We build assembly machines to order for small factories. Several customers still drive two screws into each part by hand, and we want to offer them a two-spindle screw driving cell with its own screw feeder.

1. We expect to sell 20 cells a year, each set up for one part. If a customer later changes to a part with other hole spacing, new tooling must go on without fitting work on site.
2. The first part is an aluminium block, 195 x 50 x 80 mm high, 2.1 kg. Its two M6 holes are in the top, 60 mm apart, on a line at 24 degrees to its length. The middle of that line is on the centreline, 50 mm from one end. Each hole is 6.6 mm wide for the first 6 mm and opens to 8 mm at the top.
3. The screws are M6 x 20 with a 12 mm pan head and No. 3 cross recess. Both must be tightened together, to 5 N m, with torque and angle judged for every screw.
4. One standing operator loads by hand, at 900 to 1100 mm height, and finishes a part every 10 seconds.
5. Screws arrive loose in bags. Filling once an hour is acceptable.
6. Neither the operator nor a passer-by may be hurt. Nothing may drop when air or power fails.
7. The driving machine must fit 1500 x 1100 mm of floor under a 2600 mm beam. The screw supply is a separate unit, within 1200 x 900 x 900 mm. Both roll into place, then stand firm, and weigh under 600 kg together.
8. On site there is three-phase 200 V, with 1.1 kW for the cell, and air at 0.4 to 0.5 MPa on a 1/4 inch port.
9. Our shop works sheet metal, welds and machines. It has no dies or moulds, and matching holes made separately in two large parts can miss each other by 0.3 mm.

# The design

**What the two screws ask for**

The holes never move, so the tools need only one motion: straight down. Each screw has a 1 mm pitch and takes 14 turns below the plain 6 mm of its hole. I allow 20, so that it can find the thread. At 600 rpm that is 2 s, which leaves most of the 10 s for loading. A cross-recess bit climbs out unless it is pushed, so I want roughly 80 to 145 N on each bit. If both drivers reach 6 N m, the part has to resist 12 N m of twist and 290 N of downward push.

A jointed robot arm could carry the tools. It would have to carry both drivers at once, a head of about 21 kg, and its sweep would need fencing beyond the 1500 x 1100 mm of floor. I put one head on a fixed column instead.

**The column and the lift**

The column is a 250 x 120 x 6 mm steel tube. The thrust acts 305 mm from its centre, so the moment is 290 x 0.305 = 88 N m. Over a metre of height that turns the column by only 0.04 mrad. Strength does not set its size. Its width carries the two rails, and the motor cables pass through its top.

Two 70 x 40 mm steel bars are welded to the front, 180 mm apart, and carry 20 mm profile rails with four carriages. Welding pulls the bars out of line, so both rail seats and their 3 mm shoulders are milled afterwards in one setting. The bars weigh 54 kg, which I accept because the 110 mm between them holds the lift cylinder. Standing above the motors instead, it would end at 2223 + 356 + 38 = 2617 mm, over the beam limit.

Only the end positions matter, so an air cylinder does the work of a servo axis. Its 50 mm bore lifts with 1963 mm² x 0.4 MPa = 785 N, against about 255 N for the head and chuck slide. Going down, the rod side gets 0.2 MPa, or 330 N, and the head's weight adds to it. The bit springs (290 N) and chuck springs (64 N) push back. A second 50 mm cylinder catches the head for the last 25 mm and lets it down only as fast as its air is bled, so the threads start gently. A rod lock holds the head when air is lost.

**Motors that cannot stand as close as the screws**

A plain air screwdriver with a clutch cannot report angle. A 400 W servo motor with an encoder can, and through a 5:1 planetary stage it gives 1.27 x 5 x 0.95 = 6.0 N m at 600 rpm. Its gear housing is 63 mm square, so two cannot stand 60 mm apart. I set the motors at 80 mm and bring each drive in by 10 mm through a shaft with two universal joints. Over 145 mm that is a 4 degree lean. Each bit floats 15 mm against its spring on a hardened flat key.

**Getting a screw under each bit**

The supply stands on its own cart, so screws are blown to the head through 13 mm hoses. A 12 mm head passes, and a screw over 20 mm long cannot turn over. In each chuck two sprung, hardened fingers close into a funnel with a 6.5 mm bore, and the screw hangs there with about 6 mm of shank showing. The chuck plate slides on two rods in ball bushes. It goes down 100 mm with the head and lands on nuts, then the bits travel on 75 mm through it.

On the cart I considered a vibrating bowl, but its track has to be fitted by hand to each screw. A scoop can be cut and milled from plate. A crank of 55 mm radius, 110 mm from the pivot, swings it 30 degrees each way, 20 times a minute. One screw a stroke would already exceed the 12 a minute needed. A slip hub set to 8 N m protects it from a jam. The screws slide on to a vibrated rail. A light barrier stops the scoop once the queue reaches 160 mm back from the rail's end, so about 13 screws, or a minute's work, wait there while someone refills. A slide with two pockets sends them to the hoses in turn.

**Holding the part**

Three 12 mm pins locate the part, and two guided air cylinders push it against them with 804 mm² x 0.4 MPa = 320 N each. The side clamp pushes opposite one side pin. Tightening turns the part on to the other, 160 mm away, with 12 / 0.16 = 75 N, so it stays seated.

**Hands**

Light beams guard the front, but they are only about 70 mm from the chucks. A hand at 2 m/s covers that in 0.035 s, and no air slide stops in that time. The operator therefore holds two start buttons, at the table's two front corners, until the screws are in. The beams are there for a second person, but they are just as late for that hand. Before release they must move forward, to a distance worked out from the measured stopping time of head and clamps, and beams and fixed screens together must leave no way in under, over or beside them. The start buttons must move out with them, or the operator's own arms would break the beams. The model still has the beams and buttons in their old places and lacks these screens. Emergency stops cut the drives and the feeder and vent the air.

**Making twenty, and lining them up**

With no dies, the frames are sawn tube and laser-cut plate, welded. Boxes and covers are folded 1.5 and 2 mm sheet. The head's plates are milled from 6061. Shafts, housings and spindles are turned. The deep head cover would strike the brake's ram as a single U, so its far side is a second piece, spot welded on by a lap.

Two dowels in holes made separately would not go in. Column foot and base plate are aligned, bolted, then drilled and reamed together, as are base plate and table, and fixture plate and pedestals. Where tooling must interchange, one dowel enters a round hole and the other a slot: at the nest, the spindle plate and the driver plate.

**Assembly and service**

The table comes first, then the column, rails and cylinders, the head with its spindles and drivers, the chuck slide and the energy chain. The fixture is centred under the bits before it is dowelled. Cover, boxes and cables follow. The feeder is built separately and stood in its cart. Motor cables are clamped at both ends of the chain. To change a bit, one thumb screw is undone and the chuck's 20 mm pilot drops out of the plate.

**Check against the brief**

1. Volume and new tooling: no die is needed. Exchange without fitting is to be tested at the first changeover.
2. Part: its pins and the spindle positions match the given holes. Met.
3. Torque: 6.0 N m against 5, met by calculation. It is read from the motor drives with no separate transducer, so gear friction is in the reading and its accuracy is to be tested.
4. Cycle: clamps 0.3 s, head 1.7 s and driving 2 s make about 4 s, leaving 6 s for loading and valve delays. To be tested. The part sits at 975 mm. Met.
5. Filling: 720 screws an hour at about 1 cm³ each, loosely packed at 40%, need 1.8 litres. The basket holds 2.4. Met on that estimate.
6. Safety: lost air or power vents the lines, and the rod lock must then hold up to 255 + 330 = 585 N. Its rating is to be checked against that before release. The beams begin only at the height of the part's top, so a hand can reach in under them and from the sides, past the guard plate and clamps. Not met for a second person until beams and screens are in place; reach past them is then to be tested. For the operator, the buttons' distance from clamps and chucks must be worked out from the stopping time too. Lifting the filling flap cuts the scoop motor; its run-on is to be timed.
7. Size: about 1340 x 980 x 2360 mm with hoses and cord, and 1030 x 770 x 790 mm for the cart. Met as drawn. The machine has 160 mm of length and 120 mm of width left for the moved beams, buttons and screens; whether that is enough is to be checked once the stopping time is known. Castors move both units, and screw feet then take the load. Mass is estimated at 513 kg, to be weighed.
8. Supply: two 400 W motors and 24 V x 6.3 A make 951 W, which leaves 149 W for losses. The 1.1 kW is to be measured; if it is passed, the driving speed must come down. The air port (1/4 inch) and pressure (forces worked out at 0.4 MPa) are met.
9. Shop limits: met by reaming together and by the slots, except at the chuck slide. Its two rods join separately made bores in chuck plate and spindle plate, with only about 0.13 mm of play. One rod seat in the chuck plate must be opened, so that its rod can find the bush.

The weak spot is the chuck slide. It lands on one stop beside its rods, so I expect it to lean 0.2 to 0.4 mm at the jaws. The 8 mm mouth of each hole leaves 1 mm all round a 6 mm screw. Lean and 0.25 mm of play in the jaws take up to 0.65 mm of it, so centring, also of new tooling, must keep within 0.35 mm. That is not shown yet; if it fails, the slide needs a second stop across from the first.

design.py (build123d, millimetres) builds the pieces and their assembly, and ends with product, the parts list, where each made piece names the folder of its shop programs. Its other words: bodies: what moves as one, the first standing still; joins: how the copies of a body hold; joints: a tree, each at 0 in the pose drawn; stops: copies that meet at the end of a range; loops: pins that close a linkage; couples: gears, screws, belts and cables; followers: pushed along until they touch; springs: their two ends; cables: drawn only; order: each copy with the way it comes from, and how far; show: about six seconds of the product at work; yearly: how many are made in a year; spec: the ratings, loads, sizes and flows of such a product; drives: what moves each axis; tools: tool points with their payload; unit: two parts of one bought reducer or screw; tolerances: datums, sizes and fits that matter, by piece. Part 1 of 6:

FILE: design.py
"""Fixed-column screw driving cell with two spindles, and its screw feeder on a cart."""

from functools import cache
from math import atan2, cos, degrees, hypot, radians, sin, sqrt, tan

from build123d import *


X, Y, Z = Vector(1, 0, 0), Vector(0, 1, 0), Vector(0, 0, 1)
ADD, CUT = Mode.ADD, Mode.SUBTRACT
BOTH = (-1, 1)

# Metric threads: pitch, tap drill, clearance hole and counterbore
PITCH = {3: 0.5, 4: 0.7, 5: 0.8, 6: 1, 8: 1.25, 10: 1.5, 12: 1.75, 16: 2}
CORE = {3: 2.5, 4: 3.3, 5: 4.2, 6: 5, 8: 6.8, 10: 8.5, 12: 10.2, 16: 14}
CLEAR = {3: 3.4, 4: 4.5, 5: 5.5, 6: 6.6, 8: 9, 10: 11, 12: 13.5, 16: 17.5}
COUNTERBORE = {3: 6.5, 5: 10, 6: 11, 8: 15}
CLINCH_HOLE, CLINCH_BODY = {3: 4.2, 4: 5.4}, {3: 6.3, 4: 7.9}  # self-clinching nuts
SLIP = 0.05  # play of pilots and sliding fits, taken off the shaft
SHEET = 2  # boxes, doors and panels

# Frames of table and cart
TUBE, TUBE_WALL, TUBE_R, VENT = 50, 3, 5, 4.5
UNDERSIDE, TOP = 90, 780
TABLE_L, TABLE_W, TABLE_T = 1000, 770, 10
BEARER_X = 725  # cross rail under the column
CART_L, CART_W, CAP_T = 1020, 750, 3
CART = Pos(-1450, 245, 0) * Rot(0, 0, -4.5)
PLATE = 6  # pads, tabs, shelves and the cart's floor
PAD_L, PAD_W, CASTOR_X, CASTOR_PITCH = 200, 70, 160, 44
PAD_Z = UNDERSIDE - PLATE
WHEEL_D, CASTOR_TRAIL, FOOT_LIFT = 75, 22, 20
CART_FLOOR_Z = UNDERSIDE + TUBE + PLATE
CART_COVER_L, CART_COVER_T, CART_COVER_DROP, CART_COVER_LIP = 475, 1.5, 50, 12
TRAY, TRAY_AT = (330, 370, 80), (805, 25, CART_FLOOR_Z)
TAB_L, TAB_HOLES = 80, (28, 64)
START_TABS = [  # a start box for each hand
    Pos(0, -315, TOP - TABLE_T - TUBE) * Rot(0, 0, 180) * Pos(0, -PLATE, 0),
    Pos(TAB_L, TABLE_W / 2, TOP - TABLE_T - TUBE) * Rot(0, 0, 90),
]
AIR_TAB = Pos(TABLE_L, -220, TOP - TABLE_T - TUBE)
CABLE_HOLES, CABLE_HOLE_D = [(240, -230), (520, 220)], 40
JUNCTION_AT, JUNCTION_PITCH = (105, -250), 110
SENSOR_BOX, SENSOR_BOX_AT = (155, 90, 105), (288, -85)
STOP_BOX, STOP_BOX_AT, STOP_BOX_LUG, STOP_BOX_PITCH = (46, 46, 85), (28, 15), 4, 62
CLAMP_VALVE = Pos(130, -250, TOP) * Rot(0, 0, 90)
VALVE_PITCH, VALVE_LUG = 110, 10

# Step board that travels on the lower rails
STEP = Pos(553, 0, UNDERSIDE + TUBE)
STEP_L, STEP_W, BATTEN_T, BATTEN_H, DECK_T, MAT_T = 460, 750, 30, 60, 9, 3
STEP_END_SCREWS, STEP_SIDE_SCREWS = (-150, 150), (-250, 250)

# Column: x from its guide face, z from the top of its foot
COLUMN_X, RISER_W, BASE_T = 625, 50, 25
COLUMN = Pos(COLUMN_X, 0, TOP + 3 * BASE_T)
BASE_X, BASE_W, FOOT_X, FOOT_W = (-20, 225), 510, (-5, 195), 420
RISER_X = (BASE_X[0] + RISER_W / 2, BASE_X[1] - RISER_W / 2)
BASE_SCREW_Y = 232
BASE_SCREWS = [(x, s * BASE_SCREW_Y) for x in RISER_X for s in BOTH]
FOOT_SCREWS = [(x, s * 175) for x in (15, 95, 175) for s in BOTH]
FOOT_DOWELS, FOOT_DOWEL_D, FOOT_DOWEL_DEPTH = [(55, -175), (135, 175)], 10, 16
BASE_DOWEL_Y, DOWEL_D, HEAD_DOWEL_D = 205, 8, 6
DOWEL_PLAY, DOWEL_ROOM = 0.03, 1  # across, and each way along, the slot for a second dowel, which points at the first
BASE_DOWELS = [(x, s * BASE_DOWEL_Y) for x, s in zip(RISER_X, BOTH)]
COLUMN_W, COLUMN_D, COLUMN_WALL, COLUMN_R, COLUMN_H = 250, 120, 6, 12, 1245
BAR_T, BAR_W, BAR_Y, BAR_Z0, BAR_HOLE_Y = 40, 70, 90, 10, 19
COLUMN_SEAMS_X, COLUMN_SEAMS_Y, SEAM_W, SEAM_DEPTH = (65, 135), (-60, 60), 3, 1
COLUMN_BACK = BAR_T + COLUMN_D
RAIL_Z, RAIL_L, RAIL_W, RAIL_PITCH, SHOULDER_H, SHOULDER_W = 585, 460, 20, 60, 3, 10  # profile rail and its reference shoulder
RAIL_SCREW_Z = [RAIL_Z + 20 + k * RAIL_PITCH for k in range(8)]
CYLINDER_X, CYLINDER_Z, CYLINDER_L, CYLINDER_W, CYLINDER_CAP, PISTON_L = 8, 220, 356, 64, 43, 20  # with a rod lock 75 long
CYLINDER_SCREWS = [(s * 24, z) for s in BOTH for z in (12, CYLINDER_L - 12)]
STROKE, CHUCK_TRAVEL, JAM_STROKE = 175, 100, 25
TOP_PLATE_Z, TOP_PLATE_T, TOP_PLATE_L, TOP_PLATE_W, TONGUE_W = 1090, 20, 60, 170, 94
JAM_X, JAM_W, JAM_PITCH, JAM_H, JAM_SUNK, JAM_HOLE, JAM_CAP, JAM_PISTON_L = 3, 64, 50, 120, 10, 24, 20, 12
STOP_Z, STOP_T, STOP_L, STOP_W, STOP_X, STOP_HOLE = 228, 25, 66, 64, -50, 19
COVER_X, COVER_W, COVER_Z, COVER_T, COVER_R = (-307, 15), 285, (510, 1065), 1.5, 6
COVER_NOTCH_X, COVER_NOTCH_H, COVER_LAP = (-171, -120), 62, 30
COVER_SCREW_X, COVER_SCREW_Z = 8, (532, 780, 1037)
COVER_SPACER_D, COVER_SPACER_L = 10, (COVER_W - COLUMN_W) / 2 - COVER_T
BRACKET_T, BRACKET_W, BRACKET_H, BRACKET_L, BRACKET_REACH, BRACKET_HOLES = 6, 40, 85, 92, 72, (-25, -65)
BRACKETS = [(72, -1, 1000), (128, -1, 720), (128, 1, 720)]  # x, side, top: light tower and two hose clamps
NAME_PLATE, NAME_PLATE_AT = (90, 53, 1), (100, -COLUMN_W / 2, 886)
HEAD_VALVE_X, HEAD_VALVE_Z = 80, 330

# Boxes: height, width and depth; each is built on its back, with its height along x
RACK, RACK_AT = (206, 340, 145), (162, -COLUMN_W / 2 - 170, 520)
RACK_SCREWS = [(x, RACK_AT[2] + s * 90) for x in (65, 135) for s in BOTH]
RACK_PORT = (-RACK[0] / 2, 120, 25)  # cable way
MODULES, MODULE_PITCH, MODULE_BACK, MODULE_SCREW_DEPTH = 5, 66, 70, 120
BOX, BOX_DOOR, BOX_Y, BOX_Z, BOX_RAIL_T, BOX_RAIL_W = (632, 230, 110), 20, -10, 933, 20, 30
BOX_SCREWS = [(u * 275, v * 90) for u in BOTH for v in BOTH]
BOX_PORTS, PORT_D = [(212, -16), (212, 16)], 25  # cable ways into the column
GLANDS_Y, GLAND_Z, GLAND_D, TRUNK_D = (-65, 0, 65), 57, 32, 14
SERVO_DRIVES, SERVO_PITCH = [(40, -40), (40, 40)], 170
CABINET, CABINET_DOOR, CABINET_AT = (510, 450, 168), 35, (TABLE_L + 2, 140, UNDERSIDE + 255)
CABINET_SCREWS = [(y, z) for y in (-130, 185) for z in (30, 140)]
SHELF_X, SHELF_Y = (960, 1205), (-88, 312)
GROMMET_AT, GROMMET_D = (-143, 80), 56
CORD_AT, CORD_GLAND_D, CORD_D = (-143, 60), 20, 10
DIN_RAILS_X, DIN_L, DIN_PITCH = (125, -45), 400, 360  # EN 60715 rail, 35 x 7.5
BOX_EARTH, CABINET_EARTH, DOOR_EARTH_X, HEAD_EARTH, TABLE_EARTH, COLUMN_EARTH = (-200, 0), (-170, -60), 100, (-80, -90), (930, -190), (178, -130)  # studs of the earth wires
RIM_W, BOX_HOOD, CABINET_HOOD, DOOR_INSET, HINGE_OFF, CATCH_HOLE, CATCH_PITCH = 16, 14, 25, 6, 6, 9, 14
GASKET_T, GASKET_W, GASKET_SQUEEZE = 4, 9, 1.2  # the door's edge presses into it
DOOR_GAP = SHEET + GASKET_T - GASKET_SQUEEZE
BOX_CATCHES, BOX_HINGES, CABINET_CATCHES, CABINET_HINGES = (-245, 245), (-220, 220), (0,), (-170, 170)


def across(frame, y, x=0, z=0):
    """A frame whose z points along the y of another."""
    return frame * Location(Plane(origin=(x, y, z), x_dir=X, z_dir=Y))


def upright(origin, out):
    """The frame of a box that hangs with its back at origin and opens toward out."""
    return Location(Plane(origin=origin, x_dir=Z, z_dir=out))


ON_RACK = COLUMN * upright(RACK_AT, -X)
ON_BOX = COLUMN * upright((COLUMN_BACK + BOX_RAIL_T, BOX_Y, BOX_Z), X)
ON_CABINET = upright(CABINET_AT, X)

# Energy chain: 9 links make the arch
CHAIN_PITCH, CHAIN_H, CHAIN_W, CHAIN_Y, CHAIN_FIXED_X, CHAIN_PIN_Z = 45, 42, 60, -10, 135, 23
CHAIN_FLEX = 30  # degrees each way until the webs of two links meet
CHAIN_WAY, LINER_T = (30, 46), 2  # through the column's cap
CHAIN_CABLES = [(-15, 0, 8), (-5, 0, 6), (5, 0, 8), (15, 0, 6), (0, 10, 4)]  # across, toward the inside of the arch, diameter
CHAIN_ANGLES = [90] * 2 + list(range(100, 270, 20)) + [270] * 5
CHAIN_PINS = [Vector(COLUMN_X + CHAIN_FIXED_X, CHAIN_Y, COLUMN.position.Z + COLUMN_H + CHAIN_PIN_Z)]
for angle in CHAIN_ANGLES:
    CHAIN_PINS.append(CHAIN_PINS[-1] + Vector(cos(radians(angle)), 0, sin(radians(angle))) * CHAIN_PITCH)
CHAIN_LINKS = [Pos(pin) * Rot(0, -angle, 0) for pin, angle in zip(CHAIN_PINS, CHAIN_ANGLES)]
CHAIN_MOVING_X, CHAIN_SCREW_Y = CHAIN_PINS[-1].X - COLUMN_X, 38

# Head: x from the guide face, z from the underside of the spindle plate; inside the cover
HEAD = Pos(COLUMN_X, 0, 1600)
CARRIAGE_H, CARRIAGE_W, CARRIAGE_Z = 30, 44, (75, 235)
CARRIAGE_HOLES = [(u * 16, v * 18) for u in BOTH for v in BOTH]
HEAD_T, HEAD_W, HEAD_H = 15, 230, 325
HEAD_FRONT = -CARRIAGE_H - HEAD_T
CARRIAGE_SCREWS = [(s * BAR_Y + y, z + dz) for s in BOTH for z in CARRIAGE_Z for y, dz in CARRIAGE_HOLES]
DECK_PLATE_T, DECK_FRONT, DECK_Y, DRIVER_PLATE_Z = 20, -285, (-115, 40), 285
DRIVER_Z = DRIVER_PLATE_Z + DECK_PLATE_T
DECK_SCREWS_Y, DECK_DOWELS_Y, DECK_DOWEL_DEPTH = (-95, -45, 5), (-70, 28), 14
RIB_T, RIB_Y, RIB_L, RIB_SCREWS_X, RIB_WINDOW = 12, 28, 145, (-170, -70), (75, 165)
BLOCK_Z, BLOCK_T, BLOCK_L, BLOCK_W, BLOCK_SCREW_Y = 25, 25, 60, 50, 15
FORK_T, FORK_L, FORK_SLOT = 20, 50, 12
FORK_Z = HEAD_H - FORK_T
SPINDLE_MIDDLE, SPINDLE_LINE, SPINDLE_PITCH, MOTOR_PITCH = (-205, -62), -24, 60, 80


def on_line(pitch):
    """Plan positions of the two spindles, or of the two motors."""
    return [(SPINDLE_MIDDLE[0] + s * pitch / 2 * cos(radians(SPINDLE_LINE)), SPINDLE_MIDDLE[1] + s * pitch / 2 * sin(radians(SPINDLE_LINE))) for s in (1, -1)]


def circle(diameter, count=4, first=45, about=(0, 0)):
    """Plan positions on a pitch circle."""
    turns = [radians(first + k * 360 / count) for k in range(count)]
    return [(about[0] + diameter / 2 * cos(t), about[1] + diameter / 2 * sin(t)) for t in turns]


SPINDLE_AT, MOTOR_AT = on_line(SPINDLE_PITCH), on_line(MOTOR_PITCH)
SPINDLE_TURN = (SPINDLE_LINE, SPINDLE_LINE + 180)
SPINDLES = [HEAD * Pos(*p) * Rot(0, 0, a) for p, a in zip(SPINDLE_AT, SPINDLE_TURN)]
DRIVERS = [HEAD * Pos(*p, DRIVER_Z) for p in MOTOR_AT]
OUTPUTS = [d * Rot(0, 0, a) for d, a in zip(DRIVERS, SPINDLE_TURN)]

# Driver and spindle; a run of diameters is (diameter, from, to). Bearings 6902
BEARING_BORE, BEARING_D, BEARING_W, SPACER_L, INNER_LAND, OUTER_LAND = 15, 28, 7, 20, 19, 24
BEARING_STACK = 2 * BEARING_W + SPACER_L
GEAR_H, GEAR_PILOT, GEAR_PCD, GEAR_FLANGE, GEAR_FLANGE_T, MOTOR_PCD, MOTOR_PILOT = 90, 40, 52, 62, 10, 70, 50  # 60 mm servo flange
SEAL_Z, GEAR_BEARING_Z, RING_SCREW_Z, RATIO = 12, 18, 70, 5
RING_Z = GEAR_BEARING_Z + BEARING_STACK
GEAR_OUTSIDE = [(GEAR_PILOT - SLIP, -5, 0), (62, 0, GEAR_H - GEAR_FLANGE_T), (86, GEAR_H - GEAR_FLANGE_T, GEAR_H)]
GEAR_INSIDE = [(22, -5, SEAL_Z), (OUTER_LAND, SEAL_Z, GEAR_BEARING_Z), (BEARING_D, GEAR_BEARING_Z, RING_Z), (MOTOR_PILOT, RING_Z, GEAR_H)]
YOKE_L, YOKE_PIN_Z, STUB_D, STUB_L, CROSS_PIN_D = 31, 22, 11.97, 17, 4  # DIN 808 joint, bore 12
LOWER_CROSS_Z, UPPER_CROSS_Z, JOINT_OFFSET = 89, 234, (MOTOR_PITCH - SPINDLE_PITCH) / 2
JOINT_SPAN = hypot(JOINT_OFFSET, UPPER_CROSS_Z - LOWER_CROSS_Z)
JOINT_TILT = degrees(atan2(JOINT_OFFSET, UPPER_CROSS_Z - LOWER_CROSS_Z))
JOINT_SHAFTS = [s * Pos(0, 0, LOWER_CROSS_Z) * Rot(0, JOINT_TILT, 0) for s in SPINDLES]
TAKE_UP, TAKE_UP_SLOT = 0.8, 4.1  # the upper pin rides in a slot, which takes up the tolerances between driver and spindle
JOINT_SHAFT = [(STUB_D, YOKE_L - STUB_L, YOKE_L), (16, YOKE_L, JOINT_SPAN - YOKE_L - 1), (STUB_D, JOINT_SPAN - YOKE_L - 1, JOINT_SPAN - YOKE_L + STUB_L)]
OUTPUT_END, OUTPUT_FLAT = UPPER_CROSS_Z + YOKE_L - DRIVER_Z, 5.5
OUTPUT_SHAFT = [(STUB_D, OUTPUT_END - STUB_L, OUTPUT_END), (BEARING_BORE - SLIP, OUTPUT_END, GEAR_BEARING_Z), (BEARING_BORE + 0.01, GEAR_BEARING_Z, RING_Z), (INNER_LAND, RING_Z, RING_Z + 3), (14 - SLIP, RING_Z + 3, RING_Z + 15)]
HOUSING_D, HOUSING_FLANGE, HOUSING_T, HOUSING_PCD, CAP_PLATE_T, SPINDLE_BEARING_Z = 36, 54, 8, 45, 4, -6
SPINDLE_BEARING_TOP = SPINDLE_BEARING_Z + BEARING_STACK
HOUSING_OUTSIDE = [(HOUSING_FLANGE, -HOUSING_T, 0), (HOUSING_D - SLIP, 0, SPINDLE_BEARING_TOP + 4)]
HOUSING_INSIDE = [(BEARING_D, -HOUSING_T, SPINDLE_BEARING_TOP), (OUTER_LAND, SPINDLE_BEARING_TOP, SPINDLE_BEARING_TOP + 4)]
CAP_OUTSIDE = [(HOUSING_FLANGE, -HOUSING_T - CAP_PLATE_T, -HOUSING_T), (BEARING_D - 0.1, -HOUSING_T, SPINDLE_BEARING_Z)]
SPINDLE_NOSE, SPINDLE_BORE, SPINDLE_BORE_L, SPINDLE_THREAD = -75, 12, 60, (14, 1.5, 45, LOWER_CROSS_Z - YOKE_L)
SPINDLE = [(INNER_LAND, SPINDLE_NOSE, SPINDLE_BEARING_Z), (BEARING_BORE, SPINDLE_BEARING_Z, 42), (14, 42, SPINDLE_THREAD[3]), (STUB_D, SPINDLE_THREAD[3], SPINDLE_THREAD[3] + STUB_L)]
FLOAT, KEY_Z, KEY_T, KEY_H, KEY_L, KEY_PIN_D, KEY_PIN_L, FLOAT_SLOT = 15, -60, 5, 14, 18, 3, 10, 5.2  # a hardened flat key drives the floating bit shaft
COLLAR_Z, HOLDER_TOP, HOLDER_END, HOLDER_D, HOLDER_PIN_Z, HOLDER_PIN_D = -145, -149, -194, 17, -154, 3
SQUARE, SQUARE_L = 9.5, 10.5  # ISO 1174 drive square, 3/8 inch
BIT_D, BIT_L, BIT_HEX, BIT_SEAT, BIT_GROOVE = 6, 200, 6.35, 22, (4.7, -11.5, -8)  # ISO 1173 shank, E 6.3
BIT_SHAFT = [(12.5, HOLDER_TOP - SQUARE_L, HOLDER_TOP), (20, HOLDER_TOP, COLLAR_Z), (SPINDLE_BORE - SLIP, COLLAR_Z, -35)]
BIT_TIP = HOLDER_END + BIT_SEAT - BIT_L
# Springs: wire, outside diameter, active coils, free and fitted length
THRUST_SPRING = (2, 17, 11, 88, SPINDLE_NOSE - COLLAR_Z)  # 80 to 145 N

# Chuck slide and chucks: z from the underside of the chuck plate
CHUCK_Z, CHUCK_PLATE_T, CHUCK_PLATE_X, CHUCK_PLATE_Y = -320, 15, (-270, -30), (-115, 35)
CHUCKS = [HEAD * Pos(*p, CHUCK_Z) * Rot(0, 0, a) for p, a in zip(SPINDLE_AT, (180, 0))]
GUIDES_AT, BUSH_D, BUSH_PCD, BUSH_FLANGE, BUSH_TOP = [(-250, 15), (-110, -85)], 32, 43, 8, 72  # LMK20L ball bush
GUIDE_FOOT, GUIDE_TAP_L, GUIDE_D, GUIDE_SEAT, GUIDE_SEAT_L = CHUCK_Z + CHUCK_PLATE_T, 19, 20, 16, 6
GUIDE_ROD = [(GUIDE_SEAT - 0.03, 0.5 - GUIDE_SEAT_L, 0), (GUIDE_D, 0, BUSH_TOP - 4 - GUIDE_FOOT), (12, BUSH_TOP - 4 - GUIDE_FOOT, BUSH_TOP + 30 - GUIDE_FOOT)]
# At each end of a bush a washer spans its seal and bears on its steel sleeve; the flange's screw heads centre the lower one
WASHERS, WASHER_T = {"ISO7093 M12": 37, "ISO7092 M20": 34}, 3
CHUCK_SPRING_TOP = -BUSH_FLANGE - WASHER_T
CHUCK_SPRING = (1.8, 25, 40, 370, CHUCK_SPRING_TOP - GUIDE_FOOT)
CHUCK_W, CHUCK_T, CHUCK_L, BIT_WAY, SCREW_WAY = 38, 25, 110, 7.5, 13
# A chuck stands by its pilot in the plate; the dog point of a thumb screw holds and clocks it, and it drops off for a change of bit
PILOT_D, PILOT_L, DOG_D, DOG_HOLE, DOG_DEPTH, THUMB_L = 20, 14, 4, 4.2, 2, 40
THUMB_WAYS = (-Y, -X)
INLET_Z, INLET_ANGLE, INLET_L, INLET_BORE, INLET_BOSS, HOSE_WINDOW, HOSE_WINDOW_Y = -75, 25, 62, 12.8, 23, 40, (37, 66)
INLET = Pos(0, 0, INLET_Z) * Rot(INLET_ANGLE, 0, 0) * Pos(0, 0, INLET_L)
PIPE_SEAT, PIPE_SEAT_L, PIPE_D, PIPE_L, SPIGOT_D, SPIGOT_Z, HOSE_D = 16, 12, 20, 24, 15, 4, 22
RING_SENSOR_D, RING_SENSOR_Z, HOSE_END = 32, 46, 54  # the ring sits on the plastic hose, clear of the steel pipe
FINGER_SLOT, SLOT_FLOOR, SLOT_TOP, FORK_TOP = 16.4, 9, -22, -97
FINGER_X, FINGER_Z, FINGER_W, FINGER_PIN, FINGER_OPEN = 13.5, -55, 16, 3, 6
# Shut, the two jaws make a funnel that gathers the tip from all sides, seats the head, and ends in a bore for the shank
JAW_TOP, JAW_SEAT, JAW_END, JAW_BORE, JAW_CONE, JAW_FACE = -49, -56, -65, 6.5, 30, 0.1 - FINGER_X
JAW_MOUTH = JAW_BORE / 2 + (JAW_TOP - JAW_SEAT) * tan(radians(JAW_CONE))
FINGER = [(-0.5, 27), (4.5, 27, 2), (4.5, -45, 8), (-6.5, JAW_END), (JAW_FACE, JAW_END), (JAW_FACE, JAW_TOP), (-4.5, JAW_TOP, 1.6), (-4.5, 0, 4), (-0.5, 10, 4)]
FINGER_SPRING_Z, FINGER_SPRING_X, SPRING_SEAT = -36, (5.5, 15), 6.6
FINGER_SPRING = (0.8, 6, 5, 12, FINGER_SPRING_X[1] - FINGER_SPRING_X[0])  # 15 N, to catch the blown screw
FINGERS = [c * Rot(0, 0, a) for c in CHUCKS for a in (0, 180)]

# Fixture: x and y from the middle of the spindles, z from the top of its plate
FIXTURE_X, FIXTURE_Y, PEDESTAL, PEDESTAL_H, FIXTURE_T = COLUMN_X + SPINDLE_MIDDLE[0], SPINDLE_MIDDLE[1], 50, 135, 20
FIXTURE = Pos(FIXTURE_X, FIXTURE_Y, TOP + PEDESTAL_H + FIXTURE_T)
FIXTURE_PLATE_X, FIXTURE_PLATE_Y = (-335, 165), (-98, 222)
PEDESTALS = [(x, y) for x in (-300, 20) for y in (-58, 182)]
PEDESTAL_DOWEL, PEDESTAL_DOWEL_DEPTH = 16, 20  # beside the screw, in two opposite pedestals
NEST_X, NEST_Y, NEST_H, NEST_SCREWS, NEST_DOWELS = (-45, 160), (-21, 44), 40, [(0, 12), (100, 12)], [(-25, 0), (120, 0)]
NEST_DOWEL_DEPTH = 13  # of the hole and the slot that take the fixture plate's dowels
PART_SENSOR_AT, PART_SENSOR_D, PART_SENSOR_L, PART_SENSOR_SCREW_Z = (40, -9), 6.5, 45, 20
WORK_X, WORK_Y, WORK_H = (-50, 145), (-25, 25), 80  # a sample part
NEST_PIN_D, NEST_PIN_DEPTH = 12, 20
NEST_PINS = [(WORK_X[1] + NEST_PIN_D / 2, 0), *[(x, WORK_Y[1] + NEST_PIN_D / 2) for x in (-25, 135)]]
CLAMP_STROKE, CLAMP_TRAVEL = 25, 15  # the rams meet the work with stroke to spare
CLAMP_Z, CLAMP_T, CLAMP_L, CLAMP_RODS, RAM_FACE = 61, 60, 62, 39, 15
CLAMP_SCREWS = [(s * 23.5, z) for s in BOTH for z in (-12, -50)]
END_CLAMP_X, SIDE_CLAMP_Y, STAND_T = -250, -69, 15
END_CLAMP = FIXTURE * Location(Plane(origin=(END_CLAMP_X, 0, CLAMP_Z), x_dir=Y, z_dir=X))
SIDE_CLAMP = FIXTURE * Location(Plane(origin=(FIXTURE_PLATE_X[1] - CLAMP_T / 2, SIDE_CLAMP_Y, CLAMP_Z), x_dir=X, z_dir=Y))
STAND_H, STAND_SCREWS_Z = 120, (-19, -43)
UPRIGHT_Y, UPRIGHT_TOP, UPRIGHT_SCREWS_Y = (-131, 92), 122, (-58, 42)
PUSHER = [(8, -12, -2.5), (6.2, -2.5, 0), (30, 0, WORK_X[0] - CLAMP_TRAVEL - END_CLAMP_X - RAM_FACE)]
GUARD_X, GUARD_H, GUARD_POST, GUARD_POST_X, GUARD_SCREWS_Z, GUARD_FOOT = (-62, 98), 117, (30, 20), 70, (72, 102), 8
JAW_PAD = (30, 100, WORK_Y[0] - CLAMP_TRAVEL - SIDE_CLAMP_Y - RAM_FACE)
POST_X, POST_Y, POST_W, POST_T, POST_H, POST_FOOT, POST_SCREWS_Z = 302, 282, 40, 25, 520, 11, (300, 490)
SENSOR_Z = (275, POST_H - 5)  # the beams run from 1065 to 1285, above the fixture and the hoses
CONSOLE, CONSOLE_AT, CONSOLE_TILT = (215, 200, 60), (40, 160, 1005), 37
ON_CONSOLE = Pos(CONSOLE_AT) * Rot(0, 180 - CONSOLE_TILT, 0)
DISPLAY, DISPLAY_X, BUTTON_X, BUTTON_D = (90, 130), -35, 60, 22.5
CONSOLE_SCREWS = [(5, 30), (55, 30)]
LEG_T, LEG_X, LEG_FOOT, LEG_SCREWS = 4, (-2, 74), 50, [(15, 35), (57, 35)]

# Feeder: x from its back, z from its lower edge
FEEDER_AT, FEEDER_LEAN, FEEDER_W, FEEDER_H = (150, -25, 240), 4, 540, 465
FEEDER = CART * Pos(FEEDER_AT) * Rot(0, FEEDER_LEAN, 0)
FEEDER_SIDE, SIDE_LIP = [(0, 0), (455, 0), (455, 160), (605, 228)], 25
FEEDER_L, FEEDER_INSIDE = FEEDER_SIDE[-1][0], FEEDER_W / 2 - SHEET
PULL_AT, PULL = (313, 287), (92, 26)
BED_X, BED_Z, BED_T, BED_LIP = (4, 446), 8, 4, 40
BED_SCREWS, STAY_AT = [(78, 30), (383, 30)], (202, 379)
FEEDER_FEET, BALL_Z = [(x, s * 240) for x in (45, 420) for s in BOTH], 14
# Panels: x of the face, reach of the flanges, z from and to, screws
REAR_PANEL = (2, 68, (52, 458), [(54, 120), (54, 381)])
LOWER_PANEL = (452, -36, (52, 270), [(432, 90), (432, 252)])
NOSE_PANEL = (603, -40, (232, 380), [(580, 255), (580, 360)])
NOSE_NOTCH, NOSE_SLOT, NOSE_SLOT_AT = (24, 280), (50, 16), (-225, 275)
LID_L, LID_TOP_W, LID_H, LID_T, LIDS_X, LID_SCREW_Y = 248, 280, 77, 1.5, (229, 479), 258
FILL_X, FILL_W, FILL_DECK_L, FILL_SCREWS_X = (12, 95), 170, 104.5, (25, 80)
FLAP_X, FLAP_Y, FLAP_HINGE_L = (5, 102), (-92, 94), 75
ON_FILL = FEEDER * Pos(0, 0, FEEDER_H)
ON_FLAP_HINGE = ON_FILL * Pos(sum(FLAP_X) / 2, FLAP_Y[1] + 4, 2 * SHEET + 1.5)
INTERLOCK, INTERLOCK_GAP, INTERLOCK_HOLES = (36, 26, 13), 3, [(s * 11, 20) for s in BOTH]
FLAP_LEAD_AT, FLAP_LEAD_HOLE = (sum(FLAP_X) / 2, -145), 10
ON_MAGNET = ON_FILL * Pos(sum(FLAP_X) / 2, FLAP_Y[0], 2 * SHEET)
ON_INTERLOCK = ON_MAGNET * Pos(0, -INTERLOCK_GAP, -SHEET) * Rot(0, 0, 180)
SUPPORT_Y, SHELF_Z, VIBRATOR_SHELF_X = 110, 310, (456, 598)
SUPPORT = [(90, BED_Z + BED_T), (444, BED_Z + BED_T), (444, 280, 5), (598, 280, 5), (598, SHELF_Z), (440, SHELF_Z, 5), (440, 520, 10), (110, 520, 10), (110, 458, 3), (6, 458, 3), (6, 430, 10), (90, 300, 15)]
SUPPORT_WINDOW = ((125, 250), (60, 290))
PIVOT, CRANK_DROP, CRANK_R, SWING, CLEARING_OFF, TAIL_R, BASKET_SLOPE = (340, 390), 110, 55, 30, (32, 105), 40, 26
TAIL = Vector(CLEARING_OFF).normalized() * TAIL_R
ON_PIVOT = FEEDER * Pos(PIVOT[0], 0, PIVOT[1])
ON_CRANK = ON_PIVOT * Pos(0, 0, -CRANK_DROP)
ON_CLEARING = ON_PIVOT * Pos(CLEARING_OFF[0], 0, CLEARING_OFF[1])
ON_BASKET = ON_PIVOT * Rot(0, -BASKET_SLOPE, 0)
SHAFT_D, SHAFT_L, SHAFT_FLAT, SHAFT_FLAT_Y, SHAFT_BUSH_D, SHAFT_PIN_L = 12, 264, 5, (-25, 25), 16, 32
CLEARING_SHAFT, SCOOP_SHAFT = [[(SHAFT_D - SLIP, -SHAFT_L / 2, SHAFT_L / 2 + more)] for more in (0, 10)]
SET_COLLAR_D, SET_COLLAR_Z = 22, (2.1, 14.1)  # DIN 705, from the support's face
SCOOP_R, SCOOP_HUB, SCOOP_T, SCOOP_ANGLE, SCOOP_SET, SCOOP_GAP = 225, 45, 15, 55, 6, 1
ON_SCOOP = ON_PIVOT * Rot(0, -SCOOP_SET, 0)
TRACK, TRACK_DEPTH = 6.4, 22  # for M6 x 20 pan head screws
TRACK_TURNS = (0, 60)  # the scoop's track runs on round its hub, under the screws that wait on the rail
# The basket is a V between the supports. It holds 2.4 litres below the rail, and runs on under the clearing plate, so that what is swept off falls back
BASKET_X, BASKET_T, BASKET_FLOOR, BASKET_V, BASKET_FLANGE = (-231, 108), 3, 12, 28, 28
BASKET_SLOT = SCOOP_T / 2 + SCOOP_GAP
BASKET_RIM = BASKET_FLOOR + (SUPPORT_Y - BASKET_SLOT) * tan(radians(BASKET_V))
APRON_FOLD, APRON_END = 150, (6, 461)
GUARD_ANGLE, GUARD_SCREWS = 32, [(0, 85), (0, 115)]  # a rib that follows the scoop's rim, so that no wedge opens behind it
GATE_X, GATE_TOP, HEAD_ROOM = 66, 128, 6
BASKET_SCREWS = [(sum(BASKET_X) / 2 + s * 160, BASKET_RIM - 21) for s in BOTH]
LEVER_T, ARM_Y, LEVER_Y, TAIL_Y, CRANK_Y, ROLLER_D, STUD_HOLE = 10, 56, SUPPORT_Y + PLATE + SET_COLLAR_Z[0], SUPPORT_Y + PLATE + SET_COLLAR_Z[1], 70, 16, 6.1
LEVER_W, LEVER_L, LEVER_SLOT = 34, 80, 67
CRANK_D, SLIP_HUB_D, SLIP_HUB_L, SLIP_PILOT, SLIP_PCD = 136, 45, 28, 20, 34
CRANK_SCREW_Z, GEARMOTOR_PITCH, GEARMOTOR_HOLE = 32, 58, 26.5
WIPER_T, WIPER_W, WIPER_Z, WIPER_SCREW_Y = 0.3, 40, (-58, 8), 12
VIBRATOR_X, VIBRATOR_L, VIBRATOR_W, LEAF_LEAN, LEAF_T, LEAF_SCREW_Y = 530, 110, 40, 15, 1, 12  # the rail resonates near 75 Hz, and swings 0.2 each way
ON_VIBRATOR = FEEDER * Pos(VIBRATOR_X, 0, SHELF_Z + PLATE)
VIBRATOR_BASE_Z, CARRIER_Z, CARRIER_RIB, LEAF_SCREW_Z, LEAF_CLAMP_H, LEAF_CLAMP_T = (0, 20), (52, 69), 20, (12, 62.5), 17, 4
VIBRATOR_SCREWS, SOLENOID_SCREWS = [(-10, -12), (-10, 12)], [(-36, 0), (24, 0)]
TRACK_Z, TRACK_T, TRACK_H, TRACK_END, TRACK_SCREWS, TRACK_SET = 430, 4, 43.5, 768.5, [(480, 395), (545, 395)], 1.5
STRIP, STRIP_X, STRIP_CARRIER_T = 12, (PIVOT[0] + GATE_X + BASKET_T + 1.5, TRACK_END), 3  # holds the heads down on the rail
STRIP_SCREWS = [(x, TRACK_Z + HEAD_ROOM + STRIP / 2) for x, _ in TRACK_SCREWS]
LEVEL_SENSOR_T, LEVEL_SENSOR_SCREWS = 10, [(s * 20, 371) for s in BOTH]
ESCAPE_X, ESCAPE_PITCH = 783, 25
ON_ESCAPE = FEEDER * Pos(ESCAPE_X, 0, TRACK_Z)
ESCAPE_BODY_X, ESCAPE_W, ESCAPE_Z, CHANNEL_X, ESCAPE_CAP_T = (-12.5, 48), 120, (-36, 8), (-7, 19.5), 4
ESCAPE_SCREWS, SLIDE_Y, SLIDE_PLAY, SLIDE_ROD = [(28, 0), (41, 0)], (-16, 41), 0.2, (11, 4)
ESCAPE_CYLINDER_SCREWS = [(SLIDE_ROD[0] + s * 10, SLIDE_ROD[1] - 10) for s in BOTH]
OUTRIGGER_T = 12
OUTRIGGER = [(535, SHELF_Z), (535, 285), (832, 285, 15), (832, TRACK_Z + ESCAPE_Z[0]), (804, TRACK_Z + ESCAPE_Z[0]), (804, SHELF_Z, 10)]
BOARD, BOARD_AT, BOARD_LIFT = (136, 70, 1.6), (350, 110), 8
BOARD_HOLES = [(x, s * y) for x, y in ((-63, 30), (0, 18.5), (63, 30)) for s in BOTH]
ON_BOARD = FEEDER * Location(Plane(origin=(BOARD_AT[0], SUPPORT_Y + PLATE + BOARD_LIFT, BOARD_AT[1]), x_dir=-X, z_dir=Y))
TRIMMER_AT, TRIMMER_HOLE = (37, -15), 11
BOARD_TERMINALS_X, BOARD_TERMINAL_Y = (-50, -37, -17, 15, 44), 29  # flap switch, motor, valves, sensors and solenoid
FEEDER_VALVE_AT = (350, 210)
CORD_CLAMP_AT, CORD_CLAMP_H = (375, -195), 16
CORD_CLAMP_SCREWS = [(CORD_CLAMP_AT[0], CORD_CLAMP_AT[1] + s * 11) for s in BOTH]


# ---- Features. Each works on the part that is being built


def spot(point, way=Z):
    return Location(Plane(origin=point, z_dir=way))


def level(z):
    """Sketch plane in plan; it extrudes upward."""
    return Plane.XY.offset(z)


def side(y):
    """Sketch plane of x and z; it extrudes toward -y."""
    return Plane.XZ.offset(-y)


def front(x):
    """Sketch plane of y and z; it extrudes toward +x."""
    return Plane.YZ.offset(x)


def about(size, middle=0):
    return (middle - size / 2, middle + size / 2)


def at_z(points, z):
    return [(x, y, z) for x, y in points]


def at_y(points, y):
    return [(x, y, z) for x, z in points]


def at_x(points, x):
    return [(x, y, z) for y, z in points]


def oblong(us, vs, radius=0):
    return [(u, v, radius) for u, v in ((us[0], vs[0]), (us[1], vs[0]), (us[1], vs[1]), (us[0], vs[1]))]


def outline(plane, corners):
    """Sketch of a polygon; a corner is (u, v) or (u, v, radius)."""
    with BuildSketch(plane) as sketch:
        Polygon(*[corner[:2] for corner in corners], align=None)
        for u, v, *radius in corners:
            if any(radius):
                fillet(sketch.vertices().sort_by_distance((u, v, 0))[0], radius[0])
    return sketch.sketch


def prism(plane, corners, height, mode=ADD):
    extrude(outline(plane, corners), amount=height, dir=plane.z_dir, mode=mode)


def slot(plane, start, end, width, height, mode=CUT):
    with BuildSketch(plane) as sketch:
        SlotCenterPoint(((start[0] + end[0]) / 2, (start[1] + end[1]) / 2), end, width)
    extrude(sketch.sketch, amount=height, dir=plane.z_dir, mode=mode)


def block(xs, ys, zs, mode=ADD):
    with Locations((min(xs), min(ys), min(zs))):
        Box(*[abs(b - a) for a, b in (xs, ys, zs)], align=Align.MIN, mode=mode)


def rod(points, way, d, length, mode=ADD):
    with Locations(*[spot(p, way) for p in points]):
        Cylinder(d / 2, length, align=(Align.CENTER, Align.CENTER, Align.MIN), mode=mode)


def hexagon(point, way, flats, length, mode=ADD):
    prism(Plane(origin=point, z_dir=way), circle(flats / cos(radians(30)), 6, 0), length, mode)


def spun(profile, mode=ADD):
    revolve(outline(Plane.XZ, profile), Axis.Z, mode=mode)


def turned(outside, inside=(), lead=0.5):
    """Revolves runs of diameters about z, with a lead-in chamfer on each outer edge."""
    ends = [(0, outside[0][1], outside[-1][2])]
    ring = [(d / 2, z) for d, a, b in outside for z in (a, b)] + [(d / 2, z) for d, a, b in (inside or ends) for z in (a, b)][::-1]
    ring, profile = [Vector(*p) for p in ring], []
    for before, corner, after in zip(ring[-1:] + ring, ring, ring[1:] + ring[:1]):
        into, out = corner - before, after - corner
        if corner.X and into.cross(out).Z > 0 and min(into.length, out.length) > 2.4 * lead:
            profile += [corner - into.normalized() * lead, corner + out.normalized() * lead]
        else:
            profile.append(corner)
    spun([(p.X, p.Y) for p in profile])


def sink(points, way, profile):
    """Cuts the hole whose wall is profile, (radius, depth), into each point along way."""
    wall = Wire.make_polygon([(0, 0, 0), *[(r, 0, z) for r, z in profile], *([(0, 0, profile[-1][1])] if profile[-1][0] else [])])
    with Locations(*[spot(p, way) for p in points]):
        add(Solid.revolve(Face(wall), 360, Axis.Z), mode=CUT)


def point_of(d, depth):
    return [(d / 2, depth), (0, depth + d / 2 / tan(radians(59)))]


def drill(points, way, d, depth, lead=0):
    """A hole with a flat end, or through."""
    sink(points, way, ([(d / 2 + lead, 0)] if lead else []) + [(d / 2, lead), (d / 2, depth)])


def drill_blind(points, way, d, depth):
    sink(points, way, [(d / 2, 0), *point_of(d, depth)])


def clear(points, way, m, depth, sunk=0):
    """Clearance hole for a screw, with a counterbore if its head is sunk."""
    head = [(COUNTERBORE[m] / 2, 0), (COUNTERBORE[m] / 2, sunk)] if sunk else []
    sink(points, way, head + [(CLEAR[m] / 2, sunk), (CLEAR[m] / 2, depth)])


def tap(points, way, m, depth):
    """Thread right through."""
    drill(points, way, m, depth)


def clinch(points, way, m):
    """Hole in sheet for a self-clinching nut."""
    drill(points, way, CLINCH_HOLE[m], SHEET)


def tap_blind(points, way, m, depth):
    """Thread of that depth in a hole that is drilled three pitches deeper."""
    sink(points, way, [(m / 2, 0), (m / 2, depth), (CORE[m] / 2, depth), *point_of(CORE[m], depth + 3 * PITCH[m])])


def bent(plane, path, thickness, width, radius=None):
    """Sheet that is folded along path; the metal lies on the left of it."""
    radius, path = radius or thickness, [Vector(*p) for p in path]
    ways = [(b - a).normalized() for a, b in zip(path, path[1:])]
    right, left = [], []
    for corner, into, out in zip(path, ways[:1] + ways, ways + ways[-1:]):
        turn = into.cross(out).Z
        other = corner + Z.cross(into + out) * (thickness / (1 + into.dot(out)))
        radii = (0, 0) if abs(turn) < 1e-6 else (radius + thickness, radius) if turn > 0 else (radius, radius + thickness)
        right.append((corner.X, corner.Y, radii[0]))
        left.append((other.X, other.Y, radii[1]))
    prism(plane, right + left[::-1], width)


def pan(length, width, depth, t=SHEET):
    """A sheet with four sides folded up from z = 0, which meet at their inner corners."""
    bend, gap = 2 * t, 0.2  # the corner seams are TIG welded before painting, and are drawn open
    bent(side(width / 2 - bend), [(-length / 2, depth), (-length / 2, 0), (length / 2, 0), (length / 2, depth)], t, width - 2 * bend)
    bent(front(bend - length / 2), [(-width / 2, depth), (-width / 2, 0), (width / 2, 0), (width / 2, depth)], t, length - 2 * bend)
    for s in BOTH:
        block(about(t, s * (length - t) / 2), about(width - 2 * (t + gap)), (bend, depth))
        block(about(length - 2 * (t + gap)), about(t, s * (width - t) / 2), (bend, depth))


def hollow_section(xs, ys, wall, radius, length):
    prism(Plane.XY, oblong(xs, ys, radius), length)
    prism(Plane.XY, oblong((xs[0] + wall, xs[1] - wall), (ys[0] + wall, ys[1] - wall), radius - wall), length, CUT)


def moved(place, point):
    return (place * Pos(*point)).position


def toward(place, way):
    return moved(place, way) - place.position


# ---- Table, cart and step board


def frame_tube(length, vented=False):
    with BuildPart() as p:
        hollow_section(about(TUBE), about(TUBE), TUBE_WALL, TUBE_R, length)
        if vented:
            drill([(TUBE / 2, 0, length / 2)], -X, VENT, TUBE_WALL)  # vent for welding
    return p.part


def make_table_leg():
    return frame_tube(TOP - TABLE_T - UNDERSIDE)


def make_table_long_rail():
    return frame_tube(TABLE_L - 2 * TUBE, vented=True)


def make_table_cross_rail():
    return frame_tube(TABLE_W - 2 * TUBE, vented=True)


def make_cart_leg():
    return frame_tube(TOP - CAP_T - UNDERSIDE)


def make_cart_long_rail():
    return frame_tube(CART_L - 2 * TUBE, vented=True)


def make_cart_cross_rail():
    return frame_tube(CART_W - 2 * TUBE, vented=True)


def make_leg_cap():
    with BuildPart() as p:
        prism(Plane.XY, oblong(about(TUBE), about(TUBE), TUBE_R), CAP_T)
    return p.part


POST_FEET = [(POST_X + u * POST_FOOT, v * POST_Y) for u in BOTH for v in BOTH]
PEDESTAL_FEET = [(FIXTURE_X + x, FIXTURE_Y + y) for x, y in PEDESTALS]
JUNCTION_SCREWS = [(JUNCTION_AT[0], JUNCTION_AT[1] + s * JUNCTION_PITCH / 2) for s in BOTH]
SENSOR_BOX_SCREWS = [(SENSOR_BOX_AT[0] + s * JUNCTION_PITCH / 2, SENSOR_BOX_AT[1]) for s in BOTH]
STOP_BOX_HOLES = [(0, s * STOP_BOX_PITCH / 2) for s in BOTH]
PEDESTAL_DOWELS = [(x + PEDESTAL_DOWEL, y) for x, y in PEDESTALS[::3]]
VALVE_HOLES = [(0, s * VALVE_PITCH / 2) for s in BOTH]
CONSOLE_LEGS = [Pos(0, CONSOLE_AT[1] + y, TOP) for y in (CONSOLE[1] / 2, -CONSOLE[1] / 2 - LEG_T)]


def make_table_plate():
    with BuildPart() as p:
        prism(level(-TABLE_T), oblong((0, TABLE_L), about(TABLE_W), TUBE_R), TABLE_T)
        drill(at_z(CABLE_HOLES, 0), -Z, CABLE_HOLE_D, TABLE_T)
        clear(at_z(PEDESTAL_FEET, 0), -Z, 8, TABLE_T)
        clear(at_z(POST_FEET, 0), -Z, 6, TABLE_T)
        clear(at_z(JUNCTION_SCREWS + SENSOR_BOX_SCREWS, 0), -Z, 5, TABLE_T)
        drill([(COLUMN_X + x, y, 0) for x, y in BASE_DOWELS] + [(FIXTURE_X + x, FIXTURE_Y + y, 0) for x, y in PEDESTAL_DOWELS], -Z, DOWEL_D, TABLE_T)
        tap([(STOP_BOX_AT[0] + x, STOP_BOX_AT[1] + y, 0) for x, y in STOP_BOX_HOLES], -Z, 5, TABLE_T)
        tap([(COLUMN_X + x, y, 0) for x, y in BASE_SCREWS], -Z, 10, TABLE_T)
        tap([moved(leg, (x, y, -TOP)) for leg in CONSOLE_LEGS for x, y in LEG_SCREWS], -Z, 6, TABLE_T)
        tap(at_z([TABLE_EARTH], 0), -Z, 4, TABLE_T)
        tap([moved(CLAMP_VALVE, (x, y, -TOP)) for x, y in VALVE_HOLES], -Z, 5, TABLE_T)
    return p.part


CASTOR_HOLES = [(u * CASTOR_PITCH / 2, v * CASTOR_PITCH / 2) for u in BOTH for v in BOTH]


def make_castor_pad():
    with BuildPart() as p:
        prism(level(-PLATE / 2), oblong((0, PAD_L), (0, PAD_W), TUBE_R), PLATE)
        tap([(TUBE / 2, TUBE / 2, PLATE / 2)], -Z, 16, PLATE)
        tap([(CASTOR_X + x, PAD_W / 2 + y, PLATE / 2) for x, y in CASTOR_HOLES], -Z, 6, PLATE)
    return p.part

def make_mounting_tab():
    with BuildPart() as p:
        prism(side(PLATE), [(0, 0), (TAB_L, 0, 5), (TAB_L, TUBE, 5), (0, TUBE)], PLATE)
        clear([(x, 0, TUBE / 2) for x in TAB_HOLES], Y, 6, PLATE)
    return p.part


def make_cabinet_shelf():
    with BuildPart() as p:
        prism(Plane.XY, oblong((0, SHELF_X[1] - SHELF_X[0]), SHELF_Y, TUBE_R), PLATE)
        tap([(CABINET_AT[0] + z - SHELF_X[0], CABINET_AT[1] - y, 0) for y, z in CABINET_SCREWS], Z, 6, PLATE)
    return p.part


def make_cart_floor():
    with BuildPart() as p:
        prism(Plane.XY, oblong(about(CART_L - 2 * TUBE - 20), about(CART_W - TUBE), TUBE_R), PLATE)
    return p.part


def make_cart_cover():
    t = CART_COVER_T
    with BuildPart() as p:
        bent(side(CART_W / 2), [(2 * t, -CART_COVER_DROP), (2 * t, t), (-CART_COVER_L, t), (-CART_COVER_L, CART_COVER_LIP)], t, CART_W)
    return p.part


def make_catch_tray():
    with BuildPart() as p:
        pan(*TRAY)
    return p.part


def batten(length, screws):
    with BuildPart() as p:
        block(about(length), about(BATTEN_T), (0, BATTEN_H))
        drill_blind([(x, 0, BATTEN_H) for x in screws], -Z, 2.8, 35)
    return p.part


def make_step_end():
    return batten(STEP_L, STEP_END_SCREWS)


def make_step_side():
    return batten(STEP_W - 2 * BATTEN_T, STEP_SIDE_SCREWS)


STEP_SCREWS = [(x, s * (STEP_W - BATTEN_T) / 2) for x in STEP_END_SCREWS for s in BOTH] + [(s * (STEP_L - BATTEN_T) / 2, y) for y in STEP_SIDE_SCREWS for s in BOTH]


def make_step_deck():
    with BuildPart() as p:
        block(about(STEP_L), about(STEP_W), (0, DECK_T))
        drill(at_z(STEP_SCREWS, DECK_T), -Z, CLEAR[4], DECK_T, lead=1.85)
    return p.part


def make_step_mat():
    with BuildPart() as p:
        block(about(STEP_L), about(STEP_W), (0, MAT_T))
    return p.part


# ---- Column


def make_riser():
    with BuildPart() as p:
        block(about(RISER_W), about(BASE_W), (0, BASE_T))
        clear([(0, s * BASE_SCREW_Y, BASE_T) for s in BOTH], -Z, 10, BASE_T)
        drill([(0, -BASE_DOWEL_Y, BASE_T)], -Z, DOWEL_D, BASE_T)
    return p.part


def make_base_plate():
    with BuildPart() as p:
        prism(Plane.XY, oblong(BASE_X, about(BASE_W), 5), BASE_T)
        clear(at_z(BASE_SCREWS, BASE_T), -Z, 10, BASE_T)
        tap(at_z(FOOT_SCREWS, BASE_T), -Z, 12, BASE_T)
        drill_blind(at_z(FOOT_DOWELS, BASE_T), -Z, FOOT_DOWEL_D, FOOT_DOWEL_DEPTH + 3)
        drill(at_z(BASE_DOWELS, BASE_T), -Z, DOWEL_D, BASE_T)
    return p.part


def make_column_foot():
    with BuildPart() as p:
        prism(Plane.XY, oblong(FOOT_X, about(FOOT_W), 10), BASE_T)
        clear(at_z(FOOT_SCREWS, BASE_T), -Z, 12, BASE_T)
        drill(at_z(FOOT_DOWELS, BASE_T), -Z, FOOT_DOWEL_D, BASE_T)
        tap_blind(at_z([COLUMN_EARTH], BASE_T), -Z, 4, 10)
    return p.part


HEAD_VALVE = COLUMN * Location(Plane(origin=(HEAD_VALVE_X, -COLUMN_W / 2, HEAD_VALVE_Z), x_dir=X, z_dir=-Y))


def make_column_tube():
    near, wall = -COLUMN_W / 2, COLUMN_WALL
    with BuildPart() as p:
        hollow_section((BAR_T, COLUMN_BACK), about(COLUMN_W), wall, COLUMN_R, COLUMN_H - PLATE)
        for x in COLUMN_SEAMS_X:
            for s in BOTH:
                block(about(SEAM_W, x), (s * near, s * (near + SEAM_DEPTH)), (0, COLUMN_H), CUT)
        for y in COLUMN_SEAMS_Y:
            block((COLUMN_BACK - SEAM_DEPTH, COLUMN_BACK), about(SEAM_W, y), (0, COLUMN_H), CUT)
        tap([(BAR_T, y, CYLINDER_Z + z) for y, z in CYLINDER_SCREWS], X, 6, wall)
        tap([(COLUMN_BACK, BOX_Y - v, BOX_Z + u) for u, v in BOX_SCREWS], -X, 6, wall)
        drill([(COLUMN_BACK, BOX_Y - v, BOX_Z + u) for u, v in BOX_PORTS], -X, PORT_D, wall)
        tap(at_y(RACK_SCREWS, near), Y, 6, wall)
        tap([(HEAD_VALVE_X, near, HEAD_VALVE_Z + z) for _, z in VALVE_HOLES], Y, 5, wall)
        for x, s, top in BRACKETS:
            tap([(x, -s * near, top + z) for z in BRACKET_HOLES], Y * -s, 6, wall)
    return p.part


def make_column_cap():
    with BuildPart() as p:
        prism(Plane.XY, oblong((BAR_T, COLUMN_BACK), about(COLUMN_W), COLUMN_R), PLATE)
        prism(Plane.XY, oblong(about(CHAIN_WAY[0], CHAIN_FIXED_X), about(CHAIN_WAY[1], CHAIN_Y), 4), PLATE, CUT)
        tap([(CHAIN_FIXED_X, CHAIN_Y + s * CHAIN_SCREW_Y, 0) for s in BOTH], Z, 5, PLATE)
    return p.part


def make_guide_bar():
    """Both bars are welded to the tube; then their faces and the rails' shoulders are milled in one setting."""
    with BuildPart() as p:
        block((0, BAR_T), about(BAR_W), (BAR_Z0, COLUMN_H))
        block((-SHOULDER_H, 0), (-RAIL_W / 2 - SHOULDER_W, -RAIL_W / 2), (RAIL_Z, RAIL_Z + RAIL_L))
        tap_blind([(0, 0, z) for z in RAIL_SCREW_Z], X, 5, 14)
        tap_blind([(0, s * BAR_HOLE_Y, z) for s in BOTH for z in (STOP_Z + STOP_T / 2, TOP_PLATE_Z + TOP_PLATE_T / 2)], X, 8, 18)
        for s in BOTH:
            tap_blind([(COVER_SCREW_X, s * BAR_W / 2, z) for z in COVER_SCREW_Z], Y * -s, 4, 14)
    return p.part


JAM_SCREWS = [(JAM_X + u * JAM_PITCH / 2, v * JAM_PITCH / 2) for u in BOTH for v in BOTH]
TOP_PLATE_SCREWS = [(s * (BAR_Y - BAR_HOLE_Y), TOP_PLATE_T / 2) for s in BOTH]
STOP_SCREWS = [(s * BAR_HOLE_Y, STOP_T / 2) for s in BOTH]


def make_top_plate():
    half = [(-TOP_PLATE_L, TOP_PLATE_W / 2, 3), (0, TOP_PLATE_W / 2), (0, TONGUE_W / 2, 7), (BAR_T - 2, TONGUE_W / 2, 3)]
    with BuildPart() as p:
        prism(Plane.XY, half + [(x, -y, *r) for x, y, *r in half[::-1]], TOP_PLATE_T)
        drill([(JAM_X, 0, 0)], Z, JAM_HOLE, TOP_PLATE_T)
        tap(at_z(JAM_SCREWS, 0), Z, 6, TOP_PLATE_T)
        clear(at_x(TOP_PLATE_SCREWS, -TOP_PLATE_L), X, 8, TOP_PLATE_L)
    return p.part


def make_stop_bracket():
    with BuildPart() as p:
        prism(Plane.XY, oblong((-STOP_L, 0), about(STOP_W), 3), STOP_T)
        tap([(STOP_X, 0, 0)], Z, 16, STOP_T)
        clear(at_x(STOP_SCREWS, -STOP_L), X, 8, STOP_L, sunk=9)
    return p.part


COVER_SCREWS = [(COVER_SCREW_X, z) for z in COVER_SCREW_Z]


def make_head_cover():
    (nose, back), half = COVER_X, COVER_W / 2
    with BuildPart() as p:
        bent(Plane.XY, [(nose, half - COVER_R), (nose, -half), (back, -half)], COVER_T, COVER_Z[1] - COVER_Z[0], COVER_R)
        block(COVER_NOTCH_X, (-half, COVER_T - half), (0, COVER_NOTCH_H), CUT)
        clear([(x, -half, z - COVER_Z[0]) for x, z in COVER_SCREWS], Y, 4, COVER_T)
    return p.part


def make_cover_side():
    # The cover's far side is spot welded on by a lap, since so deep a U would strike the brake's ram
    (nose, back), half = COVER_X, COVER_W / 2
    with BuildPart() as p:
        bent(Plane.XY, [(back, half), (nose + COVER_T, half), (nose + COVER_T, half - COVER_LAP)], COVER_T, COVER_Z[1] - COVER_Z[0], COVER_R - COVER_T)
        clear([(x, half, z - COVER_Z[0]) for x, z in COVER_SCREWS], -Y, 4, COVER_T)
    return p.part


def bush(outside, inside, length):
    with BuildPart() as p:
        turned([(outside, 0, length)], [(inside, 0, length)], lead=0.3)
    return p.part


def make_cover_spacer():
    return bush(COVER_SPACER_D, CLEAR[4], COVER_SPACER_L)
